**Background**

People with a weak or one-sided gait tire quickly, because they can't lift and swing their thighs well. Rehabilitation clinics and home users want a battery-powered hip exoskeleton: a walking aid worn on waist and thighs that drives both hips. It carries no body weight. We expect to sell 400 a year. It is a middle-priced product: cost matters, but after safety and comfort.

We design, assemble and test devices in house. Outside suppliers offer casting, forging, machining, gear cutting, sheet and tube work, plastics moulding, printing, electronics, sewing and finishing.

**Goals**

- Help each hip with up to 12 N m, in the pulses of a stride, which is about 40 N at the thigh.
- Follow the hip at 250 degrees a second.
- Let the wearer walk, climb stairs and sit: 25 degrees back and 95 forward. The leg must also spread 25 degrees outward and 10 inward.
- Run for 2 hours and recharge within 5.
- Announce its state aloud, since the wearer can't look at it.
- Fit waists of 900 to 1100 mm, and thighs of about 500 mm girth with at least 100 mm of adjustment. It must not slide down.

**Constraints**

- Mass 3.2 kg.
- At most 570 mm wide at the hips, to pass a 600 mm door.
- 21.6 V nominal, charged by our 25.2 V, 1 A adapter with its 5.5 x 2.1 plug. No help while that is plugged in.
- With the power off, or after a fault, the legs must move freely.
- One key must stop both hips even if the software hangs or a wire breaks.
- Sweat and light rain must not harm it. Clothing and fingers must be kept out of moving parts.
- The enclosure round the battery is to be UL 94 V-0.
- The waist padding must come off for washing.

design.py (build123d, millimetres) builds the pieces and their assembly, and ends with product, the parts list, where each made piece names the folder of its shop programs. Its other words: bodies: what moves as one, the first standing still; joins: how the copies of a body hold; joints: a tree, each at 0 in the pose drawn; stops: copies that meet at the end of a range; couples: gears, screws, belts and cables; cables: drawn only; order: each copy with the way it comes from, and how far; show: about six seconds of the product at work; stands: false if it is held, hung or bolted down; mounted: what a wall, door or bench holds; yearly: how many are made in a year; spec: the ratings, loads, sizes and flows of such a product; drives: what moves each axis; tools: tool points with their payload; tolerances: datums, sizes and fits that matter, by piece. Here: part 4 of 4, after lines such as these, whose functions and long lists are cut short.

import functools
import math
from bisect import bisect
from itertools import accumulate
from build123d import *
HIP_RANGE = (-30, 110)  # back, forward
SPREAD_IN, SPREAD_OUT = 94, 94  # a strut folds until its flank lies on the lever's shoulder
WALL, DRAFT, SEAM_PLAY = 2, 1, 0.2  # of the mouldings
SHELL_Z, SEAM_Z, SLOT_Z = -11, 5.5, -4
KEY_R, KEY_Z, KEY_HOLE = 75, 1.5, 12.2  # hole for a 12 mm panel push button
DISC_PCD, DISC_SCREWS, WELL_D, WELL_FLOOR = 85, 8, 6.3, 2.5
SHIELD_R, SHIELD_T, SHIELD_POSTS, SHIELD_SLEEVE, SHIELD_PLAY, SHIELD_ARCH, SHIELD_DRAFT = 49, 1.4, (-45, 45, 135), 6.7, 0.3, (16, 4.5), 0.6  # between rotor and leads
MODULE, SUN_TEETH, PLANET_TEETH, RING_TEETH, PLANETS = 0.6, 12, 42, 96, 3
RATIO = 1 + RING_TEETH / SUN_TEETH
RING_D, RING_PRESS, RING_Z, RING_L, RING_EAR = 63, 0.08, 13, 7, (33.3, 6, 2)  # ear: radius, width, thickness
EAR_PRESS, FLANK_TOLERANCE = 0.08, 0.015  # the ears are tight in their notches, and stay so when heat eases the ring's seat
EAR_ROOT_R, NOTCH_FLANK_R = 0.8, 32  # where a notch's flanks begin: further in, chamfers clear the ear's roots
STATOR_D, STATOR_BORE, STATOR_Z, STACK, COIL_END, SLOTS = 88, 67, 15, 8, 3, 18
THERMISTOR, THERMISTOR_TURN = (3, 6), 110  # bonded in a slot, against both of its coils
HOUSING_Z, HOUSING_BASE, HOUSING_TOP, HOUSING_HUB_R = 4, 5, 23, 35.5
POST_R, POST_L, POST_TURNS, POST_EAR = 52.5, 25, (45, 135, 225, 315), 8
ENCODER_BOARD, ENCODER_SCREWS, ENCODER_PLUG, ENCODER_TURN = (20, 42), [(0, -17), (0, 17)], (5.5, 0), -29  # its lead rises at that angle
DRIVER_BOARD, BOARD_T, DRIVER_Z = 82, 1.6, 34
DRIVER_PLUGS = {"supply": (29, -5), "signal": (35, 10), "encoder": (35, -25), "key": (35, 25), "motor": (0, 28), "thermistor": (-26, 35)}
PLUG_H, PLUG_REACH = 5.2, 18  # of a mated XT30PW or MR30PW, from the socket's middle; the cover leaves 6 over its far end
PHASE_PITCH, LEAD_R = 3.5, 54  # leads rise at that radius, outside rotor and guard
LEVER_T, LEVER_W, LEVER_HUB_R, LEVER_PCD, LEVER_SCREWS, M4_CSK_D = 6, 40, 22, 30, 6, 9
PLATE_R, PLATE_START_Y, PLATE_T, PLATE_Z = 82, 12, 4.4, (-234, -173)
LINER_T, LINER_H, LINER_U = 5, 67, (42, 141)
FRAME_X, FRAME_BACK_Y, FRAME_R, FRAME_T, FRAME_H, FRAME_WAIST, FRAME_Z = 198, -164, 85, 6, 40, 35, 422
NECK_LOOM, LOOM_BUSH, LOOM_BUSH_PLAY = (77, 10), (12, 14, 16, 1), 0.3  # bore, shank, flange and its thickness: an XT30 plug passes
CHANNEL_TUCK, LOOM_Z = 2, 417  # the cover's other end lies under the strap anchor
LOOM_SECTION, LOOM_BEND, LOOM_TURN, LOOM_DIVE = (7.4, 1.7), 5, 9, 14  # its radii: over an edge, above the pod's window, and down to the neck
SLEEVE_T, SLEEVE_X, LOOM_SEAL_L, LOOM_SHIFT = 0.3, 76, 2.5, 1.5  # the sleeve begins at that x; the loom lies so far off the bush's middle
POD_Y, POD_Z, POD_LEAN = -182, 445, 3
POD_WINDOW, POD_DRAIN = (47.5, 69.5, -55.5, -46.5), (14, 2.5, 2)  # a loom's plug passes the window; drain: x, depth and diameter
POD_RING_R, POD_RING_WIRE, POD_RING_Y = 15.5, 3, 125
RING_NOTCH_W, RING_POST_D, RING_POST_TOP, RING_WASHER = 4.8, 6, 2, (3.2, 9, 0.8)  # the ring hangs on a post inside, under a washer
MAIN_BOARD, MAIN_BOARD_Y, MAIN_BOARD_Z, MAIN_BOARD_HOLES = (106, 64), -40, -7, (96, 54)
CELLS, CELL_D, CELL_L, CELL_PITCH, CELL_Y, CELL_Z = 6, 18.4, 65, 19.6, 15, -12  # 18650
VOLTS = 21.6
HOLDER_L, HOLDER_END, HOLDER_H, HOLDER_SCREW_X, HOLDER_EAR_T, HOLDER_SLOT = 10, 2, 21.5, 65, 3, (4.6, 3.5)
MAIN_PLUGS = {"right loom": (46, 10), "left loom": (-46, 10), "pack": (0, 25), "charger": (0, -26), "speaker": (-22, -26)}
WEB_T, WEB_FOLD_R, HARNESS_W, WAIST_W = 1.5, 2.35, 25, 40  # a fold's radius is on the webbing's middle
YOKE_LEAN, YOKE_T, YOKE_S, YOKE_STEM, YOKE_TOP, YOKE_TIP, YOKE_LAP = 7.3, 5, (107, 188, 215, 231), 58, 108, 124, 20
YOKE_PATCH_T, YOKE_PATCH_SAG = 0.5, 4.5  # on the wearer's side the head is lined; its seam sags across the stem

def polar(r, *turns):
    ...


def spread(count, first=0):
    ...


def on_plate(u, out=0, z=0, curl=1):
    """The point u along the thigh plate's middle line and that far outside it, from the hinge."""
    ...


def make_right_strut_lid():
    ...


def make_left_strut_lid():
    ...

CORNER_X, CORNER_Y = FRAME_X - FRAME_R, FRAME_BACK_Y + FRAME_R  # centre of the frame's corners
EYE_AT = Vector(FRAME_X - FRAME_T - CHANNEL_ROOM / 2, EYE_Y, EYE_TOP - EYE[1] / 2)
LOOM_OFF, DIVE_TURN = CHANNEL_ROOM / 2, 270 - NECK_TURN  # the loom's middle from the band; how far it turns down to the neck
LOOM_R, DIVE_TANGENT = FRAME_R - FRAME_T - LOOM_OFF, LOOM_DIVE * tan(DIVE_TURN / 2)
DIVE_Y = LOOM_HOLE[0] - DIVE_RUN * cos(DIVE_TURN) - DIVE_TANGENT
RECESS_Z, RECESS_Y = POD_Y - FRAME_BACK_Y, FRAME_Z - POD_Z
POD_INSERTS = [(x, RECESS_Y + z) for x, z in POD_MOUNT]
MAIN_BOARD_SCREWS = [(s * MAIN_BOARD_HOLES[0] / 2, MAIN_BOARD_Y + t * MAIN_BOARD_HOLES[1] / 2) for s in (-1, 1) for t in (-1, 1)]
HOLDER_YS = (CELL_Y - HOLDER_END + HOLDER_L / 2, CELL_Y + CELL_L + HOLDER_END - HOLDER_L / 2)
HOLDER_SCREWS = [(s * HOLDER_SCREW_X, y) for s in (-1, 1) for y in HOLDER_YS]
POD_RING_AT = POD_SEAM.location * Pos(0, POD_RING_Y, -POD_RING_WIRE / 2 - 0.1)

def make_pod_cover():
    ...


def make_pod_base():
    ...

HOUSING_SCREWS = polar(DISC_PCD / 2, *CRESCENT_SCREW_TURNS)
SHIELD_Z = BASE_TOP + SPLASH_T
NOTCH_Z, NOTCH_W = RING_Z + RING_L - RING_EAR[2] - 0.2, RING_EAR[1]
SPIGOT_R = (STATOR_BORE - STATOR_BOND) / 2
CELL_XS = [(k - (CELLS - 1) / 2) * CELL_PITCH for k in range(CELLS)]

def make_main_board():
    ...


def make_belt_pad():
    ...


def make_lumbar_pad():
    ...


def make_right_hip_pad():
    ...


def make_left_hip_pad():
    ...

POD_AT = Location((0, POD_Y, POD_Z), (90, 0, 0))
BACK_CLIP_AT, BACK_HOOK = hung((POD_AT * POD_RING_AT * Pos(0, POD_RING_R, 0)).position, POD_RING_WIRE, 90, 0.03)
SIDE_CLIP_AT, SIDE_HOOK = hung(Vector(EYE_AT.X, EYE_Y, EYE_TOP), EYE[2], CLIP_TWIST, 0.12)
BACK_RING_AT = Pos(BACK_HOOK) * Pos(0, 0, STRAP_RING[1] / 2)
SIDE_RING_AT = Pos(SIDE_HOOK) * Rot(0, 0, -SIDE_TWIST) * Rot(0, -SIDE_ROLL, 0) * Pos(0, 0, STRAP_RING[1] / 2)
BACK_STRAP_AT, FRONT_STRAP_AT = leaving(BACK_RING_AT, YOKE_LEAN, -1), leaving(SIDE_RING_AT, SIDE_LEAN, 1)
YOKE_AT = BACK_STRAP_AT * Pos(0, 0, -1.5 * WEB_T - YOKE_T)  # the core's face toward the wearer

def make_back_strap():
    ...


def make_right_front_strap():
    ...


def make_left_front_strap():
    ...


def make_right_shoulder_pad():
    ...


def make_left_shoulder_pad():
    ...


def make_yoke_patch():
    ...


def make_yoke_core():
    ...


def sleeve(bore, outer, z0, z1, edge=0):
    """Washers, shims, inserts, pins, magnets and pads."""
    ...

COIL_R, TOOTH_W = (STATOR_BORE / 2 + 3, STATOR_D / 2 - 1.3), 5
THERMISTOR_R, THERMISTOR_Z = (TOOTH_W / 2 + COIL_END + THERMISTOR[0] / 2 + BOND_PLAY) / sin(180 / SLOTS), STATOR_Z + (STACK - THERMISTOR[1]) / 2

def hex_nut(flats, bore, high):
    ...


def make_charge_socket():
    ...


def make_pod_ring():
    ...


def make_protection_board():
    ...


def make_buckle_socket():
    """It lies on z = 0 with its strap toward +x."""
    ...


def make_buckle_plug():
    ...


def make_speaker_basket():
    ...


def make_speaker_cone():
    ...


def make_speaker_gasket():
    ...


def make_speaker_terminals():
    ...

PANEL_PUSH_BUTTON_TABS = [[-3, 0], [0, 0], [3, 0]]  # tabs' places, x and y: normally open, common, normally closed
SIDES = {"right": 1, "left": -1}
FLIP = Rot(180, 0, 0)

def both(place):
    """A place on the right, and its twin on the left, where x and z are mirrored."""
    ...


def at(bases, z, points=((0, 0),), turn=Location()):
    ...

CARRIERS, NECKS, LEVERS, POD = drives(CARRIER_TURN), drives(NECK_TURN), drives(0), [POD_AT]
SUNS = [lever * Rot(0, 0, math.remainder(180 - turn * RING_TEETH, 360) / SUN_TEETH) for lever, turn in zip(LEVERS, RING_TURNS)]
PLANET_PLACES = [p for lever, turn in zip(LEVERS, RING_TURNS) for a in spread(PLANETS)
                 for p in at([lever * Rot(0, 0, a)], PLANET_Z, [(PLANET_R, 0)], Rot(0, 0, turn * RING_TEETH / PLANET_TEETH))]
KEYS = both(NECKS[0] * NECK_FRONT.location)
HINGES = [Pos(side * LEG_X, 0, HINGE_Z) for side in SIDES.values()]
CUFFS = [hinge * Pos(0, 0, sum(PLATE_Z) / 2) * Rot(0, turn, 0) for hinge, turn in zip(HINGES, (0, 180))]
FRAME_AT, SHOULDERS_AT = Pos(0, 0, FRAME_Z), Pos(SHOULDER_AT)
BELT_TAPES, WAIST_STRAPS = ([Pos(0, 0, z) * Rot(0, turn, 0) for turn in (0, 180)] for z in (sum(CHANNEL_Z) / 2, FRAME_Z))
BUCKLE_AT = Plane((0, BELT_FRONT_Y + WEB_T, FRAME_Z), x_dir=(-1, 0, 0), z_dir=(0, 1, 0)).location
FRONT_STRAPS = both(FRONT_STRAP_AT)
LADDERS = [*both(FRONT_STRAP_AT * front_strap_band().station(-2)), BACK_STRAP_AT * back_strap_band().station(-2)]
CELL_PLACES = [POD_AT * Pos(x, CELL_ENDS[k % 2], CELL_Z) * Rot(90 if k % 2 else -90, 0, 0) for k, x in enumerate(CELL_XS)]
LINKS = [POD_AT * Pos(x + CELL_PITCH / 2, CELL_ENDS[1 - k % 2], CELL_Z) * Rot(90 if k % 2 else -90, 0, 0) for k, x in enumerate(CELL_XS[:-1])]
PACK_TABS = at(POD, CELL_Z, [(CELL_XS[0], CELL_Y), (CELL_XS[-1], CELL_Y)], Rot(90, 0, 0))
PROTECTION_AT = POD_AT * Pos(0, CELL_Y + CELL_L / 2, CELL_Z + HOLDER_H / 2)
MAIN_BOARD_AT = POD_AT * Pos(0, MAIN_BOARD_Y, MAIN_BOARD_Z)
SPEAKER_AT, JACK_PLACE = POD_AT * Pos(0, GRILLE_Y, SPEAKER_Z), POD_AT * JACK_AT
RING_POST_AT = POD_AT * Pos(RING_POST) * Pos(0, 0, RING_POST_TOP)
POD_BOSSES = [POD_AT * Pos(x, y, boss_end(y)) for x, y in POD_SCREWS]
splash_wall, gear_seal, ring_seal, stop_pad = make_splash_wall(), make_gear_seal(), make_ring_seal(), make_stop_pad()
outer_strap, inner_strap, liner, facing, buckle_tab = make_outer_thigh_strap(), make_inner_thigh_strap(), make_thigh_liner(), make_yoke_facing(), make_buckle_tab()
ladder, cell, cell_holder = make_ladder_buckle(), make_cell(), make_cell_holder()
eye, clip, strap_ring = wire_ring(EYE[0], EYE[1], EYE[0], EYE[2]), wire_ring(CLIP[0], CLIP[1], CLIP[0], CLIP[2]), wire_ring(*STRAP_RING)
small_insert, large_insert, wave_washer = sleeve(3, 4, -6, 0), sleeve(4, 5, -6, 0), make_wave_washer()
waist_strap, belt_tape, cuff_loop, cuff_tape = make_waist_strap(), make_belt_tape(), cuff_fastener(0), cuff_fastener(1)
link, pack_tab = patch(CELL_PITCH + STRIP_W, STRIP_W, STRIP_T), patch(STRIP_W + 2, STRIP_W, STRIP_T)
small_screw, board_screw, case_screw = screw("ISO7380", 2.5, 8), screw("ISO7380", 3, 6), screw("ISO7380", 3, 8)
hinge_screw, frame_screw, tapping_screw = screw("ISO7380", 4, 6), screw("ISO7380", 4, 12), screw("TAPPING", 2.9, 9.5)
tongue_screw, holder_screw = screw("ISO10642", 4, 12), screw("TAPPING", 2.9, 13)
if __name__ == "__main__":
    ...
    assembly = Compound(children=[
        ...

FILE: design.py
        HINGES[0] * make_right_strut_lid(),  # Right strut lid-1
        HINGES[1] * make_left_strut_lid(),  # Left strut lid-1
        *[p * liner for p in CUFFS],  # Thigh liner
        *[p * outer_strap for p in CUFFS],  # Outer thigh strap
        *[p * inner_strap for p in CUFFS],  # Inner thigh strap
        *[p * cuff_loop for p in CUFFS],  # Cuff loop
        *[p * cuff_tape for p in CUFFS],  # Cuff tape
        POD_AT * make_pod_base(),  # Pod base-1
        POD_AT * make_pod_cover(),  # Pod cover-1
        *[p * large_insert for p in at(POD, RECESS_Z, POD_INSERTS, FLIP)],  # Mount insert
        *[p * frame_screw for p in at(POD, RECESS_Z - FRAME_T, POD_INSERTS, FLIP)],  # Mount screw
        *[p * small_insert for p in at(POD_BOSSES, 0, turn=FLIP)],  # Pod insert
        *[p * case_screw for p in at(POD_BOSSES, -2, turn=FLIP)],  # Pod screw
        MAIN_BOARD_AT * make_main_board(),  # Main board-1
        *[p * tapping_screw for p in at(POD, MAIN_BOARD_Z + BOARD_T, MAIN_BOARD_SCREWS)],  # Main board screw
        *[POD_AT * Pos(0, y, CELL_Z) * Rot(0, 0, turn) * cell_holder for y, turn in zip(HOLDER_YS, (0, 180))],  # Cell holder
        *[p * holder_screw for p in at(POD, CELL_Z + HOLDER_EAR_T, HOLDER_SCREWS)],  # Holder screw
        *[p * cell for p in CELL_PLACES],  # Cell
        *[p * link for p in LINKS],  # Cell link
        *[p * pack_tab for p in PACK_TABS],  # Pack tab
        PROTECTION_AT * make_protection_board(),  # Protection board-1
        SPEAKER_AT * make_speaker_basket(),  # Speaker basket-1
        SPEAKER_AT * make_speaker_cone(),  # Speaker cone-1
        SPEAKER_AT * make_speaker_gasket(),  # Speaker gasket-1
        SPEAKER_AT * make_speaker_terminals(),  # Speaker terminals-1
        JACK_PLACE * make_charge_socket(),  # Charge socket-1
        JACK_PLACE * Pos(0, 0, -WALL - 0.05) * FLIP * hex_nut(13, 8, 4),  # Socket nut-1
        POD_AT * POD_RING_AT * make_pod_ring(),  # Pod ring-1
        *[POD_AT * POD_RING_AT * Pos(s * POD_RING_R, 0, 0) * ring_seal for s in (-1, 1)],  # Ring seal
        RING_POST_AT * sleeve(*RING_WASHER[:2], 0, RING_WASHER[2]),  # Ring washer-1
        RING_POST_AT * Pos(0, 0, RING_WASHER[2]) * tapping_screw,  # Ring screw-1
        FRAME_AT * make_belt_pad(),  # Belt pad-1
        *[p * waist_strap for p in WAIST_STRAPS],  # Waist strap
        FRAME_AT * make_lumbar_pad(),  # Lumbar pad-1
        FRAME_AT * make_right_hip_pad(),  # Right hip pad-1
        FRAME_AT * make_left_hip_pad(),  # Left hip pad-1
        *[p * belt_tape for p in BELT_TAPES],  # Belt tape
        BUCKLE_AT * make_buckle_socket(),  # Buckle socket-1
        BUCKLE_AT * make_buckle_plug(),  # Buckle plug-1
        *[p * eye for p in both(Pos(EYE_AT) * Rot(0, 0, 90))],  # Harness eye
        *[p * clip for p in (*both(SIDE_CLIP_AT), BACK_CLIP_AT)],  # Harness clip
        *[p * strap_ring for p in (*both(SIDE_RING_AT), BACK_RING_AT)],  # Strap ring
        FRONT_STRAPS[0] * make_right_front_strap(),  # Right front strap-1
        FRONT_STRAPS[1] * make_left_front_strap(),  # Left front strap-1
        BACK_STRAP_AT * make_back_strap(),  # Back strap-1
        *[p * ladder for p in LADDERS],  # Ladder buckle
        *[p * buckle_tab for p in LADDERS],  # Buckle tab
        YOKE_AT * make_yoke_core(),  # Yoke core-1
        *[YOKE_AT * Pos(0, 0, z) * facing for z in (YOKE_T, -WEB_T)],  # Yoke facing
        YOKE_AT * Pos(0, 0, -WEB_T - YOKE_PATCH_T) * make_yoke_patch(),  # Yoke patch-1
        SHOULDERS_AT * make_right_shoulder_pad(),  # Right shoulder pad-1
        SHOULDERS_AT * make_left_shoulder_pad(),  # Left shoulder pad-1
    ])


# ---------------------------------------------------------------- the product
def made(name, material, finish, **more):
    return {name: {"folder": name.lower().replace(" ", "_"), "material": material, "finish": finish, **more}}


def handed(name, material, finish):
    return made(f"Right {name}", material, finish) | made(f"Left {name}", material, finish)


def bought(what, *names, **more):
    return {name: {"bought": what, **more} for name in names}


def thread(male, d, pitch, z0, z1):
    return {"male": male, "d": d, "pitch": pitch, "from": [0, 0, z0], "to": [0, 0, z1]}


def xyz(place, *point):
    return [round(v, 2) for v in (place * Pos(*point or (0, 0, 0))).position]


def way(place, *direction):
    return [round(v, 4) for v in (place * Pos(*direction)).position - place.position]


def numbered(name, count, first=1):
    return [f"{name}-{first + k}" for k in range(count)]


def put(copies, direction, travel):
    return {"put": [copies] if isinstance(copies, str) else copies, "from": list(direction), "travel": travel}


def group(name, first, *steps):
    return {"group": name, "steps": [{"put": [first]}, *steps]}


def threaded(copy):
    return {"put": [copy], "in_place": "threaded"}


def via(place, *points):
    return [xyz(place, *p) for p in points]


def lead(d, colour, points):
    """A wire on the frame; at each point it heads from the one before to the one after."""
    ways = [(Vector(points[min(k + 1, len(points) - 1)]) - Vector(p)).normalized() + (Vector(p) - Vector(points[k - 1])).normalized() if 0 < k < len(points) - 1
            else Vector(points[min(k + 1, len(points) - 1)]) - Vector(points[max(k - 1, 0)]) for k, p in enumerate(points)]
    return {"d": d, "finish": f"{colour} plastic", "through": [["frame", p, [round(v, 3) for v in w.normalized()]] for p, w in zip(points, ways)]}


WHITE, GREY, CLOTH, FOAM, STEEL = "#f0f0f0 plastic", "#8a8a8a plastic", "#2b2b2b fabric", "#1c1c1c fabric", "ground steel"
MOTOR = "frameless outer-rotor motor 95 x 8, 18N20P, 24 V, 0.19 N m/A, 0.68 N m rated, 1.8 N m at 9.5 A"
OUTPUT_BEARING, NEEDLES, KEY = "thin section bearing 40 x 52 x 7, radial, sealed, clearance C3, 3.4 kN", "drawn cup needle bearing HK0408, 4 x 8 x 8", "panel push button 12 mm, momentary, flush, changeover contact (1 NO, 1 NC), 2 A"
SPEAKER = "small loudspeaker 36 x 5.5, 8 ohm, 0.5 W"
PACK = "lithium-ion battery 6S1P, 21.6 V 3.5 Ah 10 A: six 18650 cells in a row, with welded strips"
# Machine screws in metal go in with thread lock
PIECES = {
    **made("Frame", "aluminium 6061-T6", "#8a8a8a paint"),
    **handed("channel cover", "PC-ABS", "black plastic"),
    **handed("strap anchor", "aluminium 6061-T6", "#1c1c1c paint"),
    **handed("drive shell", "PC-ABS", WHITE),
    **handed("drive cover", "PC-ABS", WHITE),
    **made("Inner disc", "PC-ABS", "#dcdcdc plastic"),
    **made("Drive carrier", "aluminium 6061-T6", "black anodised aluminium"),
    **made("Gear housing", "aluminium 6061-T6", "black anodised aluminium"),
    **made("Bearing retainer", "aluminium 6061-T6", "aluminium"),
    **made("Splash wall", "PC", "black plastic"),
    **made("Gear seal", "rubber NBR", "black rubber"),
    **made("Ring gear", "alloy steel 42CrMo4", "steel"),
    **made("Planet", "case-hardening steel 16MnCr5", "steel"),
    **made("Sun shaft", "case-hardening steel 16MnCr5", "steel"),
    **made("Planet carrier", "aluminium 7075-T6", "anodised aluminium"),
    **made("Planet cage", "aluminium 7075-T6", "aluminium"),
    **made("Rotor bell", "aluminium 7075-T6", "aluminium"),
    **made("Lever", "aluminium 7075-T6", "#8a8a8a paint"),
    **made("Slot guard", "PA12", "#b4b4b4 plastic"),
    **made("Lead shield", "PC-ABS", "black plastic"),
    **made("Hinge pin", "stainless steel 420", "stainless steel"),
    **handed("strut", "PA6-GF30", GREY),
    **handed("strut lid", "PA6-GF30", GREY),
    **made("Driver board", "FR4", "green plastic"),
    **made("Encoder board", "FR4", "green plastic"),
    **made("Main board", "FR4", "green plastic"),
    **made("Pod base", "PC-ABS V0", WHITE),
    **made("Pod cover", "PC-ABS V0", WHITE),
    **made("Cell holder", "PA12", "black plastic"),
    **made("Belt pad", "foam", CLOTH),
    **made("Lumbar pad", "foam", FOAM),
    **handed("hip pad", "foam", FOAM),
    **handed("shoulder pad", "foam", FOAM),
    **made("Thigh liner", "foam", FOAM),
    **made("Yoke core", "foam", CLOTH),
    **made("Yoke facing", "fabric", CLOTH),
    **made("Yoke patch", "fabric", CLOTH),
    **made("Waist strap", "fabric", CLOTH),
    **made("Outer thigh strap", "fabric", CLOTH),
    **made("Inner thigh strap", "fabric", CLOTH),
    **handed("front strap", "fabric", CLOTH),
    **made("Back strap", "fabric", CLOTH),
    **made("Buckle tab", "fabric", CLOTH),
    **bought(MOTOR, "Stator stack", material="electrical steel M270-35A", finish="dark steel", grams=85),
    **bought(MOTOR, "Stator coils", material="copper", finish="copper", grams=60),
    **bought(MOTOR, "Rotor magnet ring", material="steel, NdFeB", finish="nickel", grams=76),
    **bought("NTC thermistor 10k, B 3950, to 150 C, epoxy bead 3 x 6 on two leads", "Winding thermistor", material="epoxy", finish="black plastic", grams=0.1),
    **bought(OUTPUT_BEARING, "Output bearing outer ring", material="bearing steel", finish=STEEL, grams=18.6),
    **bought(OUTPUT_BEARING, "Output bearing inner ring", material="bearing steel", finish=STEEL, grams=13.3),
    **bought("BEARING 6802", "Stub bearing outer ring", "Stub bearing inner ring"),
    **bought("BEARING 686", "Sun bearing outer ring", "Sun bearing inner ring"),
    **bought("BEARING 6800", "Bell bearing outer ring", "Bell bearing inner ring"),
    **bought(NEEDLES, "Needle bearing cup", material="case-hardened sheet steel", finish="bright steel", grams=0.88),
    **bought(NEEDLES, "Needle bearing needles", material="bearing steel 100Cr6 needles in a steel cage", finish="bright steel", grams=0.72),
    **bought("needle roller 4 x 23.8 G2, DIN 5402-3, hardened and ground", "Planet pin", material="hardened steel, 60 HRC", finish=STEEL, grams=2.35),
    **bought("shim ring 4 x 8 x 0.5, steel, DIN 988", "Inner shim", "Outer shim", material="spring steel", finish="bright steel", grams=0.15),
    **bought("shim ring 6 x 12 x 0.5, steel, DIN 988", "Sun shim", material="spring steel", finish="bright steel", grams=0.33),
    **bought("parallel key DIN6885 A 2 x 2 x 8, steel C45", "Sun key", material="steel C45", finish="bright steel", grams=0.24),
    **bought("flanged cable bush 12 x 14 x 6, flange 16, nylon", "Loom bush", material="PA6", finish="black plastic"),
    **bought("flanged plain bush 6 x 8 x 6, flange 12, plastic", "Hinge bush", material="filled pa6 with solid lubricant", finish="dark grey plastic", grams=0.28),
    **bought("male-female hexagon standoff M3 x 25 + 5, 5.5 across flats, aluminium", "Standoff", material="aluminium", finish="aluminium", grams=1.8,
             threads=[thread(True, 3, 0.5, 0, -HOUSING_BASE), thread(False, 3, 0.5, POST_L, POST_L - 6)]),
    **bought(KEY, "Key body", material="stainless steel 304", finish="white paint", grams=5, threads=[thread(True, 12, 0.75, 0, -12)]),
    **bought(KEY, "Key button", material="stainless steel 304", finish="white paint", grams=0.8),
    **bought(KEY, "Key nut", material="nickel brass", finish="nickel", grams=1.1, threads=[thread(False, 12, 0.75, -2, -5)]),
    **bought("MAGNET 6x2.5", "Output sensor magnet", "Rotor sensor magnet"),  # the kind that is magnetised across its diameter
    **bought("square polyurethane buffer bar 8 x 8, 50 Shore D, 14 long", "Stop pad", material="polyurethane rubber", finish="black rubber"),
    **bought("one-part polyurethane sealant, white", "Ring seal", "Loom seal", material="polyurethane rubber", finish=WHITE),
    **bought("flat braided polyester sleeving 8 wide, 190 long, with adhesive on one face", "Right loom sleeve", "Left loom sleeve", material="fabric", finish=FOAM),
    **bought("ISO2338 3x10", "Housing dowel"),
    **bought("ISO10642 M3x20", "Cage screw"),
    **bought("ISO10642 M4x12", "Tongue screw", "Anchor screw"),
    **bought("ISO10642 M4x14", "Lever screw"),
    **bought("ISO4762 M3x16", "Housing screw"),
    **bought("ISO4762 M3x40", "Cover screw", finish="blackened steel"),
    **bought("ISO7380 M2.5x8", "Guard screw", "Encoder screw", "Shell screw"),
    **bought("ISO7380 M3x6", "Driver board screw"),
    **bought("ISO7380 M3x8", "Disc screw", "Pod screw", "Channel screw", finish="blackened steel"),
    **bought("ISO7380 M4x6", "Hinge screw", finish="stainless steel"),
    **bought("ISO7380 M4x12", "Mount screw"),
    **bought("wave spring washer 6 x 12 x 0.2, for 6 mm shaft, 40 N at 0.6, 1.1 free", "Wave washer", material="spring steel", finish="bright steel", grams=0.13, flexible=True),
    **bought("ISO7089 M4", "Hinge washer", finish="stainless steel"),
    **bought("large or penny washer ISO7093 M3, 9 x 0.8, zinc steel", "Ring washer", material="steel", finish="zinc steel"),
    **bought("TAPPING 2.9x9.5", "Main board screw", "Ring screw"),
    **bought("TAPPING 2.9x13", "Holder screw"),
    **bought("INSERT M3x6", "Cover insert", "Pod insert"),
    **bought("INSERT M4x6", "Mount insert"),
    **bought(PACK, "Cell", material="nickel-plated steel", finish="#2f6fb0 plastic", grams=47),
    **bought(PACK, "Cell link", "Pack tab", material="nickel", finish="nickel"),
    **bought("lithium protection board 6S 21.6 V 20 A, with balancing and thermistor", "Protection board", material="FR4", finish="blue plastic", grams=16),
    **bought(SPEAKER, "Speaker basket", material="zinc steel", finish="zinc steel", grams=8.5),
    **bought(SPEAKER, "Speaker cone", material="paper or polyester film", finish="black", grams=0.26, flexible=True),
    **bought(SPEAKER, "Speaker gasket", material="grey board", finish="grey", grams=0.15),
    **bought(SPEAKER, "Speaker terminals", material="epoxy board with solder pads", finish="green", grams=0.057),
    **bought("JACK 5.5x2.1", "Charge socket"),
    **bought("ISO4035 M8x1", "Socket nut"),
    **bought("welded ring 28 x 3, steel", "Pod ring", material="steel", finish="blackened steel"),
    **bought("welded oval link 10 x 31 x 2, steel", "Harness eye", material="steel", finish="blackened steel"),
    **bought("spring snap clip 24, steel wire", "Harness clip", material="spring steel", finish="blackened steel"),
    **bought("welded oval ring for 25 webbing, steel", "Strap ring", material="steel", finish="blackened steel"),
    **bought("ladder buckle for 25 webbing", "Ladder buckle", material="acetal (POM)", finish="black plastic"),
    **bought("side-release buckle for 40 webbing, adjusting at both ends", "Buckle socket", "Buckle plug", material="acetal (POM)", finish="black plastic"),
    **bought("hook-and-loop tape 195 x 27, moulded hook, 24 N/cm2 in shear, mated pair, self-adhesive", "Belt tape", material="fabric", finish=FOAM),
    **bought("low-profile hook tape 96 x 44, moulded hook, 24 N/cm2 in shear", "Cuff tape", material="fabric", finish=FOAM),
    **bought("low-profile loop tape 97 x 44, knitted", "Cuff loop", material="fabric", finish=FOAM),
}
BODIES, JOINS, JOINTS, COUPLES, STOPS, DRIVES, TOOLS = {"frame": ["Frame-1"]}, [], [], [], [], [], []
ORDER, LOOMS, CLOSING, LAST = [{"put": ["Frame-1"]}], [], [], []
PLATE_MIDDLE = on_plate(sum(LINER_U) / 2, 0, sum(PLATE_Z) / 2)

for n, (name, side) in enumerate(SIDES.items()):
    def each(piece, count):
        return numbered(piece, count, n * count + 1)

    def own(*pieces):
        return [f"{piece}-{n + 1}" for piece in pieces]

    def one(piece):
        return f"{name.title()} {piece}-1" if piece.islower() else own(piece)[0]

    def bearing(kind):
        return own(f"{kind} bearing outer ring", f"{kind} bearing inner ring")

    hip, rotor, hinge, out, inward, hip_at = f"{name} hip", f"{name} rotor", f"{name} sideways hinge", (side, 0, 0), (-side, 0, 0), xyz(LEVERS[n])
    planets, cups, rollers, pins = (each(piece, PLANETS) for piece in ("Planet", "Needle bearing cup", "Needle bearing needles", "Planet pin"))
    BODIES[f"{name} lever"] = [*own("Lever", "Planet carrier", "Planet cage", "Slot guard", "Output sensor magnet", "Output bearing inner ring", "Stub bearing inner ring",
                                    "Sun bearing outer ring", "Bell bearing outer ring"), *pins, *rollers, *each("Inner shim", PLANETS), *each("Outer shim", PLANETS),
                               *each("Cage screw", PLANETS), *each("Lever screw", LEVER_SCREWS), *each("Guard screw", 2), *each("Hinge bush", 2), *each("Wave washer", 2)]
    BODIES[rotor] = own("Sun shaft", "Sun shim", "Sun key", "Rotor bell", "Rotor magnet ring", "Rotor sensor magnet", "Sun bearing inner ring", "Bell bearing inner ring")
    BODIES[f"{name} thigh"] = [one("strut"), one("strut lid"), *own("Hinge pin", "Thigh liner", "Outer thigh strap", "Inner thigh strap", "Cuff loop", "Cuff tape"), *each("Hinge washer", 2), *each("Hinge screw", 2)]
    BODIES[f"{name} key"] = own("Key button")
    # The sideways hinge swings freely and the wearer's thigh holds it; its wave washers only take up the end play
    # A key is held out by the return spring inside it
    JOINTS += [{"name": hip, "type": "hinge", "on": "frame", "moves": f"{name} lever", "at": hip_at, "axis": [1, 0, 0], "range": list(HIP_RANGE)},
               {"name": hinge, "type": "hinge", "on": f"{name} lever", "moves": f"{name} thigh", "at": xyz(HINGES[n]), "axis": [0, -side, 0], "range": [-SPREAD_IN, SPREAD_OUT],
                "holds_by": [each("Wave washer", 2)[0], one("strut")]},
               {"name": rotor, "type": "hinge", "on": f"{name} lever", "moves": rotor, "at": hip_at, "axis": [1, 0, 0]},
               {"name": f"{name} key", "type": "slide", "on": "frame", "moves": f"{name} key", "at": xyz(KEYS[n]), "axis": way(KEYS[n], 0, 0, -1), "range": [0, 1.5], "holds_by": own("Key button", "Key body")}]
    for k, (wheel, cup) in enumerate(zip(planets, cups)):
        body = f"{name} planet {k + 1}"
        BODIES[body] = [wheel, cup]
        JOINTS.append({"name": body, "type": "hinge", "on": f"{name} lever", "moves": body, "at": xyz(PLANET_PLACES[n * PLANETS + k]), "axis": [1, 0, 0]})
        COUPLES.append({"follows": body, "drive": hip, "ratio": -RING_TEETH / PLANET_TEETH, "between": [wheel, one("Ring gear")], "planet": True})
    COUPLES.append({"follows": rotor, "drive": hip, "ratio": RATIO - 1, "between": [one("Sun shaft"), planets[0]], "planet": True})
    STOPS += [{"joint": hinge, "at": angle, "between": [one("strut"), one("Lever")]} for angle in (-SPREAD_IN, SPREAD_OUT)]
    # Rated at 3.6 A, peak at 9.5 A. The help is limited to 12 N m, which leaves 2 to speed up motor and strut;
    # it comes in pulses, whose r.m.s. over a stride is 5 N m. Unpowered, the leg turns the motor.
    # The driver board reads the winding's thermistor: from 80 C it lowers the current, and at 100 C, or with a lead open or shorted, it shuts its bridges off.
    DRIVES.append({"joint": hip, "by": own("Stator stack", "Rotor magnet ring"), "rated": 5.5, "peak": 14, "speed": 500, "brake": False})
    TOOLS.append({"on": one("strut"), "at": xyz(CUFFS[n], PLATE_MIDDLE.X, PLATE_MIDDLE.Y, 0), "payload_kg": 3.7})

    # Straps are not knotted or sewn to hardware: they pass round its bar and are stitched back on themselves, or, at a buckle, are held by its bite
    # Of the belt's tape one half is stuck to the cover and the other to the pad: the halves hook together and peel apart
    JOINS += [[one(a), one(b), how] for a, b, how in [
        ("Output bearing outer ring", "Gear housing", "press"), ("Ring gear", "Gear housing", "press"), ("Stator stack", "Gear housing", "glue"),
        ("Stub bearing outer ring", "Drive carrier", "press"), ("Output bearing inner ring", "Planet carrier", "glue"), ("Stub bearing inner ring", "Planet carrier", "press"),
        ("Sun bearing outer ring", "Planet carrier", "glue"), ("Bell bearing outer ring", "Planet cage", "press"), ("Output sensor magnet", "Planet carrier", "glue"),
        ("Sun bearing inner ring", "Sun shaft", "press"), ("Bell bearing inner ring", "Rotor bell", "glue"), ("Sun shaft", "Rotor bell", "glue"), ("Sun key", "Sun shaft", "press"),
        ("Rotor magnet ring", "Rotor bell", "glue"), ("Rotor sensor magnet", "Rotor bell", "glue"), ("strut lid", "strut", "glue"), ("Thigh liner", "strut", "glue"),
        ("Outer thigh strap", "strut", "sew"), ("Inner thigh strap", "strut", "tie"), ("Cuff loop", "Outer thigh strap", "sew"), ("Cuff tape", "Inner thigh strap", "sew"),
        ("Splash wall", "Gear housing", "glue"), ("Gear seal", "Gear housing", "glue"), ("Gear seal", "Stator stack", "glue"), ("Waist strap", "strap anchor", "tie"),
        ("Winding thermistor", "Stator coils", "glue"), ("Loom seal", "Loom bush", "glue"), ("Harness clip", "Harness eye", "linked"), ("Harness clip", "Strap ring", "linked"), ("front strap", "Strap ring", "tie"),
        ("front strap", "Ladder buckle", "tie"), ("Buckle tab", "Ladder buckle", "sew"), ("Buckle tab", "shoulder pad", "sew")]]
    JOINS += [[a, b, "press"] for a, b in zip(cups, planets)] + [[pin, one("Planet carrier"), "glue"] for pin in pins]
    # Inserts, here and in the pod, are melted in with a hot tip
    for piece, count, host, how in [("Housing dowel", 2, "Drive carrier", "press"), ("Stop pad", 2, "Drive carrier", "glue"), ("Hinge bush", 2, "Lever", "press"), ("Cover insert", 2, "drive cover", "press")]:
        JOINS += [[copy, one(host), how] for copy in each(piece, count)]
    # The pads are stitched to the belt as well as laminated
    JOINS += [[one("hip pad"), "Belt pad-1", "glue"], *[[one("shoulder pad"), copy, "sew"] for copy in numbered("Yoke facing", 2)]]
    JOINS += [[one("Belt tape"), one("channel cover"), "glue"], [one("Belt tape"), "Belt pad-1", "glue"], [one("loom sleeve"), "Frame-1", "glue"]]

    # The rotor goes on last, when cage and gears are fixed: a screw jig on the four standoffs lets it down centred, against its magnets' pull
    key_out = way(KEYS[n], 0, 0, 1)
    ORDER += [
        group(f"{name} drive", one("Gear housing"),
              put(bearing("Output"), out, 25), put(one("Bearing retainer"), out, 20), put(one("Ring gear"), out, 20), put(one("Splash wall"), out, 20),
              put(own("Stator stack", "Stator coils"), out, 20), put(one("Winding thermistor"), out, 15), put(each("Standoff", 4), out, 30), put(one("Lead shield"), out, 30),
              group(f"{name} planet carrier", one("Planet carrier"), put(pins, out, 20), put(one("Output sensor magnet"), inward, 10)),
              put(f"@{name} planet carrier", inward, 30),
              group(f"{name} sun", one("Sun shaft"), put(bearing("Sun"), inward, 10)), put(f"@{name} sun", out, 30), put(each("Inner shim", PLANETS), out, 25),
              *[step for k in range(PLANETS) for step in (group(f"{name} planet {k + 1}", planets[k], put([cups[k], rollers[k]], out, 12)), put(f"@{name} planet {k + 1}", out, 25))],
              put(each("Outer shim", PLANETS), out, 20), put(one("Sun shim"), out, 15), put(one("Sun key"), way(SUNS[n], 1, 0, 0), 6),
              group(f"{name} cage", one("Planet cage"), put(bearing("Bell"), inward, 20)), put(f"@{name} cage", out, 25),
              put(each("Cage screw", PLANETS), out, 35), put(one("Gear seal"), out, 15),
              group(f"{name} motor rotor", one("Rotor bell"), put(one("Rotor magnet ring"), inward, 25)), put(f"@{name} motor rotor", out, 35), put(one("Rotor sensor magnet"), out, 10),
              group(f"{name} output lever", one("Lever"), *[put(copy, (0, s, 0), 25) for copy, s in zip(each("Hinge bush", 2), (1, -1))],
                    put(one("Slot guard"), inward, 15), put(each("Guard screw", 2), inward, 12)),
              put(f"@{name} output lever", inward, 20), put(each("Lever screw", LEVER_SCREWS), inward, 25),
              group(f"{name} bridge", one("Drive carrier"), put(bearing("Stub"), out, 20), put(each("Housing dowel", 2), out, 10), put(each("Stop pad", 2), out, 10)),
              put(f"@{name} bridge", inward, 25), put(each("Housing screw", len(HOUSING_SCREWS)), inward, 25),
              put(one("Encoder board"), inward, 10), put(each("Encoder screw", 2), inward, 12),
              put(one("Driver board"), out, 10), put(each("Driver board screw", 4), out, 10),
              group(f"{name} shell", one("drive shell"), put(own("Key body", "Key button"), key_out, 45), {"put": own("Key nut"), "path": [way(KEYS[n], 0, 0, -24), [-side * 30, 0, 0]]}),
              put(f"@{name} shell", inward, 50), put(each("Shell screw", 2), inward, 12)),
        put(one("Loom bush"), out, 10), put(f"@{name} drive", out, 30), put(each("Tongue screw", 4), inward, 15),
        put(one("Inner disc"), inward, 20), put(each("Disc screw", DISC_SCREWS), inward, 20)]
    LOOMS += [threaded(one("loom sleeve")), {"put": own("Loom seal"), "in_place": "poured"}]
    CLOSING += [
        group(f"{name} cover", one("drive cover"), put(each("Cover insert", 2), inward, 25)), put(f"@{name} cover", out, 45), put(each("Cover screw", 2), inward, 55),
        put(one("channel cover"), (-side, 1, 0), 40), put(one("Channel screw"), (0, 1, 0), 12),
        group(f"{name} anchor", one("strap anchor"), put(one("Harness eye"), out, 10)), put(f"@{name} anchor", inward, 20), put(each("Anchor screw", 2), inward, 15)]
    LAST += [
        group(f"{name} cuff", one("strut"), put(one("strut lid"), inward, 20), put(one("Thigh liner"), (0, 0, -1), 80), threaded(one("Outer thigh strap")),
              put(one("Cuff loop"), (-side, 1, 0), 10), put(one("Cuff tape"), (-side, 1, 0), 10), threaded(one("Inner thigh strap"))),
        put(f"@{name} cuff", (0, 0, -1), 25), put(each("Wave washer", 2), out, 20), put(one("Hinge pin"), (0, 1, 0), 50),
        *[put(copy, (0, s, 0), 15) for piece in ("Hinge washer", "Hinge screw") for copy, s in zip(each(piece, 2), (1, -1))]]

BACK, FRONT, UP, DOWN = (0, -1, 0), (0, 1, 0), (0, 0, 1), (0, 0, -1)
JOINS += [[copy, "Frame-1", "glue"] for copy in numbered("Loom bush", 2)] + [[copy, "Pod base-1", "glue"] for copy in numbered("Ring seal", 2)]
JOINS += [[copy, "Pod base-1", "press"] for copy in numbered("Mount insert", 4)] + [[copy, "Pod cover-1", "press"] for copy in numbered("Pod insert", 4)]
JOINS += [["Protection board-1", copy, "glue"] for copy in numbered("Cell holder", 2)] + [["Yoke core-1", copy, "sew"] for copy in numbered("Yoke facing", 2)]
JOINS += [["Speaker gasket-1", "Pod cover-1", "glue"], ["Harness clip-3", "Pod ring-1", "linked"], ["Harness clip-3", "Strap ring-3", "linked"],
          ["Back strap-1", "Strap ring-3", "tie"], ["Back strap-1", "Ladder buckle-3", "tie"], ["Buckle tab-3", "Ladder buckle-3", "sew"], ["Buckle tab-3", "Yoke facing-1", "sew"],
          ["Yoke patch-1", "Yoke facing-2", "sew"], ["Lumbar pad-1", "Belt pad-1", "glue"], ["Waist strap-1", "Buckle plug-1", "tie"], ["Waist strap-2", "Buckle socket-1", "tie"]]
JOINS += [[link, f"Cell-{k + j + 1}", "weld"] for k, link in enumerate(numbered("Cell link", CELLS - 1)) for j in (0, 1)] + [["Pack tab-1", "Cell-1", "weld"], ["Pack tab-2", f"Cell-{CELLS}", "weld"]]
YOKE_OUT = way(YOKE_AT, 0, 0, 1)
ORDER += [
    group("pod", "Pod base-1", put(numbered("Mount insert", 4), FRONT, 20),
          put("Charge socket-1", way(JACK_PLACE, 0, 0, 1), 20), {"put": ["Socket nut-1"], "path": [way(JACK_PLACE, 0, 0, -12), [0, -40, 0]]},
          group("pack", "Cell holder-1", put(numbered("Cell", CELLS) + numbered("Cell link", CELLS - 1) + numbered("Pack tab", 2), UP, 15),
                put("Cell holder-2", UP, 15), put("Protection board-1", BACK, 10)),
          put("@pack", BACK, 40), put(numbered("Holder screw", 4), BACK, 30), put("Main board-1", BACK, 25), put(numbered("Main board screw", 4), BACK, 25),
          put("Pod ring-1", BACK, 15), put("Ring washer-1", BACK, 15), put("Ring screw-1", BACK, 20), *[{"put": [copy], "in_place": "poured"} for copy in numbered("Ring seal", 2)]),
    put("@pod", BACK, 25), put(numbered("Mount screw", 4), FRONT, 15),
    *LOOMS,  # pod and drives are open on the frame here: the two looms are laid in their sleeves, plugged in and sealed
    group("pod lid", "Pod cover-1", put(numbered("Pod insert", 4), FRONT, 15), put([f"Speaker {part}-1" for part in ("basket", "cone", "gasket", "terminals")], FRONT, 45)),
    put("@pod lid", BACK, 40), put(numbered("Pod screw", 4), FRONT, 30), *CLOSING, *LAST,
    put("Belt tape-1", (-1, 1, 0), 20), put("Belt tape-2", (1, 1, 0), 20),
    group("belt", "Belt pad-1", put("Lumbar pad-1", FRONT, 60), put("Right hip pad-1", DOWN, 80), put("Left hip pad-1", DOWN, 80)),
    put("@belt", FRONT, 300), put(["Buckle socket-1", "Buckle plug-1"], FRONT, 15), *[threaded(copy) for copy in numbered("Waist strap", 2)],
    group("harness", "Yoke facing-2", put("Yoke patch-1", way(YOKE_AT, 0, 0, -1), 15), put("Yoke core-1", YOKE_OUT, 15),
          put(["Right shoulder pad-1", "Left shoulder pad-1"], way(YOKE_AT, 1, 0, 0), 320), put("Yoke facing-1", YOKE_OUT, 15),
          *[put(copy, way(p, 0, 0, 1), 15) for copy, p in zip(numbered("Ladder buckle", 3), LADDERS)], *[threaded(copy) for copy in numbered("Buckle tab", 3)],
          put(numbered("Strap ring", 3), DOWN, 20), *[threaded(copy) for copy in ("Right front strap-1", "Left front strap-1", "Back strap-1")]),
    put("@harness", UP, 120), *[{"put": [copy], "in_place": "opened"} for copy in numbered("Harness clip", 3)]]

# Rails, none of them shown:
#   pack   6S 18650, 21.6 V 3.5 Ah, through its protection board (20 A, thermistor) and the 10 A fuse; charged at 25.2 V 1 A from the socket
#   supply 21.6 V from the main board's first switch, which the power key closes and the controller then holds
#   motor  21.6 V, limited to 5 A a side (9.5 A in the phases), from a second switch after it. That one hangs on a latch which the power key clears by wire, in two ways:
#          its closed contact opens the stop loop, and its open contact closes. Either cuts both drives, and so does a broken wire or a loose plug in the loop.
#          The charger holds the latch clear for as long as it is plugged in.
#          The drives stay cut until the function key is pressed with the controller's leave. The controller sees keys, loop and latch only through 100k, and can't move them
#   5 V    0.6 A from the main board's step-down converter: the amplifier and that board's 3.3 V regulator
#   3.3 V  0.1 A on each board, on the driver boards from a converter of their own: controllers, CAN, inertial sensor and angle sensors
# Each loom is six wires in a flat sleeve, from a Micro-Fit 3.0 on the main board to a driver board: motor and ground in 20 AWG to an XT30 (15 A),
# and the key's two contacts, CAN high and CAN low in 26 AWG to a five-way JST GH. Of each drive:
#   motor           three half bridges on the driver board, by three 18 AWG leads on an MR30 (15 A)
#   rotor sensor    under the driver board, on it
#   output sensor   on the encoder board, by the four-way flat lead (3.3 V, ground, two data lines)
#   thermistor      in the winding, by two leads through the shield's arch to a two-way JST GH and an analogue input of the driver board
#   key             power on the right, function on the left: three leads to the driver board, and on through the loom
# A loom goes in and comes out with its plugs on: the Micro-Fit passes the pod's window, and the other two pass the neck's bush before it is sealed.
# The speaker hangs on the main board's amplifier. There is no brake and no fan.
CABLES = []
PLUG_Z = DRIVER_Z + BOARD_T + PLUG_H / 2
# diameter, colour, place across the loom, plug on the driver board, and place across that
LOOM = [(1.5, "red", -2.8, "supply", 2.5), (1.5, "black", -1.2, "supply", -2.5), (0.9, "white", 0.1, "signal", -2.5), (0.9, "orange", 1.1, "signal", -1.25),
        (0.9, "yellow", 2.1, "signal", 1.25), (0.9, "green", 3.1, "signal", 2.5)]
for n, (name, side) in enumerate(SIDES.items()):
    carrier, handy = CARRIERS[n], lambda place, *points: via(place, *[(x, side * y, z) for x, y, z in points])
    for k, (d, colour, off, plug, pin) in enumerate(LOOM):
        x, y, floor = sum(POD_WINDOW[:2]) / 2, sum(POD_WINDOW[2:]) / 2, RECESS_Z - FRAME_T - LOOM_OFF
        px, py = abs(MAIN_PLUGS[f"{name} loom"][0]), MAIN_BOARD_Y + MAIN_PLUGS[f"{name} loom"][1] + 3 * (2.5 - k)
        in_pod = [(px, py, 0), (px, py, 11), (px + 2, py - 5, 18 - k), (x - off - 1.5, y + 5, 16 - k / 2), (x - off, y, 8), (x - off, y, -10),
                  *[(x - off, y + LOOM_BEND + u, floor + LOOM_BEND + v) for u, v in polar(LOOM_BEND, 180, 225, 270)],
                  *[(x + LOOM_TURN + u, LOOM_Z - POD_Z - LOOM_TURN + v, floor) for u, v in polar(LOOM_TURN + off, 180, 135, 90)], *[(u, LOOM_Z - POD_Z + off, floor) for u in (SLEEVE_X - 4, CORNER_X - 5)]]
        in_channel = [[round(side * (CORNER_X + u), 2), round(CORNER_Y + v, 2), LOOM_Z + off] for u, v in polar(LOOM_R, *range(-90, 1, 10))]
        in_anchor = [[round(side * (CORNER_X + LOOM_R), 2), round(DIVE_Y + u, 2), round(LOOM_Z - LOOM_DIVE + v, 2)]
                     for u, v in [(-3, LOOM_DIVE + off), *polar(LOOM_DIVE + off, *[90 - DIVE_TURN * j / 4 for j in range(5)])]]
        x, y, floor = NECK_LOOM[0] + LOOM_SHIFT, NECK_LOOM[1] - off, SHELL_Z - FRAME_T - LOOM_OFF
        in_neck = [(x + LOOM_BEND + 2, y, floor), *[(x + LOOM_BEND + u, y, floor + LOOM_BEND + v) for u, v in polar(LOOM_BEND, 270, 225, 180)], (x, y, -5), (x - 5, y, 4), (x - 17, y, 13)]
        x, y = DRIVER_PLUGS[plug][0] + (PLUG_REACH if plug == "supply" else 7), DRIVER_PLUGS[plug][1] + pin
        CABLES.append(lead(d, colour, via(POD_AT, *[(side * u, v, w) for u, v, w in in_pod]) + in_channel + in_anchor + handy(NECKS[n], *in_neck)
                           + via(carrier, (LEAD_R + 1, y, 27), (LEAD_R - 1.5, y, PLUG_Z - 2.5), (x, y, PLUG_Z), (DRIVER_PLUGS[plug][0], y, PLUG_Z))))
    for k, colour in enumerate(("yellow", "green", "blue")):
        x, y, low = (k - 1) * PHASE_PITCH, DRIVER_PLUGS["motor"][1] + PLUG_REACH, SHIELD_Z + 2
        CABLES.append(lead(2, colour, via(carrier, (x, COIL_R[0] + 3, low), (x, LEAD_R - 5, low), (x, LEAD_R + 1, low + 6), (x, LEAD_R + 1, PLUG_Z - 8), (x, y + 1, PLUG_Z), (x, y - PLUG_REACH, PLUG_Z))))
    (x, y), (px, py) = DRIVER_PLUGS["encoder"], polar(LEAD_R, ENCODER_TURN)[0]
    CABLES.append(lead(1.2, "black", via(carrier, (ENCODER_PLUG[0] + 1, 0, -15), (11, 0, -17.8), (16, -1, -18.8), (23, -5, -18.8), (32, -15, -18.8), (42, y + 1, -17.5), (px, py, -10), (px, py, PLUG_Z - 6),
                                         (x + 7, y, PLUG_Z), (x + 2, y, PLUG_Z))))
    x, y = DRIVER_PLUGS["key"]
    for s, colour, (tab, _) in zip((-1.25, 0, 1.25), ("white", "black", "orange"), PANEL_PUSH_BUTTON_TABS):
        from_key = via(KEYS[n], (tab, 0, -22)) + handy(NECKS[n], (KEY_R + tab - 1, 3, KEY_Z + 2), (KEY_R + s - 5, 3, KEY_Z + 7), (60, -1, 12 + s))
        round_rotor = via(carrier, *[(px, py, 15 + s) for px, py in polar(LEAD_R + 5, *((0, 14) if side > 0 else (20,)))], (x + 13, y + s, 23), (x + 12, y + s, PLUG_Z - 5), (x + 7, y + s, PLUG_Z), (x + 2, y + s, PLUG_Z))
        CABLES.append(lead(0.9, colour, from_key + round_rotor))
    (x, y), (px, py), arch, low = DRIVER_PLUGS["thermistor"], polar(THERMISTOR_R + 0.7, THERMISTOR_TURN)[0], 1.8 - SHIELD_ARCH[0] / 2, SHIELD_Z + 1
    for s in (-0.4, 0.4):  # under the rotor on the splash wall, and up outside the shield
        CABLES.append(lead(0.6, "grey", via(carrier, (px + s, py, THERMISTOR_Z), (px + s, py + 0.3, low + 3), (px + s + 2.5, py + 2.5, low), (arch + s - 1, SHIELD_R - 4, low), (arch + s, SHIELD_R, low),
                                            (arch + s - 1, LEAD_R - 0.5, low + 1.5), (arch + s - 7, LEAD_R - 1, low + 8), (x + s, y + 13, PLUG_Z - 8), (x + s, y + 8, PLUG_Z - 0.5), (x + s, y + 2, PLUG_Z - 0.5))))
PACK_TOP = CELL_Z + HOLDER_H / 2 + BOARD_T
for s, colour in ((-1, "black"), (1, "red")):
    plug = {name: (x + s * 1.3, MAIN_BOARD_Y + y) for name, (x, y) in MAIN_PLUGS.items()}
    CABLES += [lead(2, colour, via(POD_AT, (s * CELL_XS[-1], CELL_Y - 0.6, CELL_Z), (s * CELL_XS[-1], CELL_Y - 6, CELL_Z + 1), (s * 44, CELL_Y - 12, -3), (s * 33, CELL_Y - 7, 5), (s * 24, CELL_Y + 2, 5), (s * 20, CELL_Y + 7, PACK_TOP + 0.8))),
               lead(2, colour, via(POD_AT, (s * 4, CELL_Y + 7, PACK_TOP + 0.8), (s * 4, CELL_Y - 1, 7), (s * 3, -6, 17), (s * 2.5, plug["pack"][1], 9), (s * 2.5, plug["pack"][1], 3))),
               lead(1.2, colour, via(JACK_PLACE, (s * 1.5, 0, -13), (s * 1.5, 2, -18)) + via(POD_AT, (plug["charger"][0], -74, 4), (plug["charger"][0], -70, 8), (*plug["charger"], 4), (*plug["charger"], 0))),
               lead(1, colour, via(SPEAKER_AT, (s * 1.6, -11.3, -4.5), (s * 1.6 - 3, -17, -9)) + via(POD_AT, (plug["speaker"][0] + 4, -58, 12), (*plug["speaker"], 5), (*plug["speaker"], 0)))]
for k, x in enumerate(CELL_XS[:-1]):  # balance leads
    x, pin, top = x + CELL_PITCH / 2, (k - 2) * 2.5, CELL_Y + CELL_L
    start = [(x, CELL_Y - 0.6, CELL_Z), (x, CELL_Y - 6, CELL_Z + 3), (x * 1.3, CELL_Y - 6, -2), (x * 1.45, CELL_Y + 3, 2), (x * 1.45, top - 6, 2)] if k % 2 else [(x, top + 0.6, CELL_Z), (x, top + 6, CELL_Z + 3), (x * 0.7, top + 9, -3)]
    CABLES.append(lead(1, "white", via(POD_AT, *start, (pin * 1.8, top + 4, 2.4), (pin, top - 4.4, 2.4))))


def flanks(width, top):
    """The faces by which the ring gear's ears and their notches grip each other."""
    return [{"at": xyz(Rot(0, 0, a), NOTCH_FLANK_R + 0.5, s * width / 2, top - RING_EAR[2] / 2), "place": FLANK_TOLERANCE} for a in spread(PLANETS) for s in (-1, 1)]


product = {
    "name": "Hip walking-assist exoskeleton",
    "yearly": 400,
    "pieces": PIECES,
    "bodies": BODIES,
    "joins": JOINS,
    "joints": JOINTS,
    "stops": STOPS,
    "couples": COUPLES,
    "drives": DRIVES,
    "tools": TOOLS,
    "cables": CABLES,
    "order": ORDER,
    "tolerances": {"Ring gear": {"features": flanks(NOTCH_W + EAR_PRESS, RING_L)},
                   "Gear housing": {"features": [*flanks(NOTCH_W, RING_Z + RING_L), {"at": [0, SPIGOT_R, STATOR_Z + STACK / 2], "size": "h9"}]}},
    "show": [{"move": {"right hip": 35, "left hip": -18}, "seconds": 0.7}, {"move": {"right hip": -18, "left hip": 35}, "seconds": 0.9},
             {"move": {"right hip": 35, "left hip": -18}, "seconds": 0.9}, {"move": {"right hip": -10, "left hip": 75}, "seconds": 1},
             {"move": {"right hip": 75, "left hip": -10}, "seconds": 1}, {"move": {"right hip": 0, "left hip": 0}, "seconds": 0.7},
             {"move": {"right sideways hinge": 20, "left sideways hinge": 20}, "seconds": 0.6}, {"move": {"right sideways hinge": 0, "left sideways hinge": 0}, "seconds": 0.6}],
    "stands": False,
    "mounted": ["Belt pad-1"],  # it is worn: the waist and the shoulders carry it
    "spec": {"grams": 3200, "size": [510, None, None], "volts": VOLTS, "run_hours": 2,
             "loads": [{"on": tool["on"], "newtons": 40, "way": [0, 1, 0], "at": tool["at"]} for tool in TOOLS]},
}
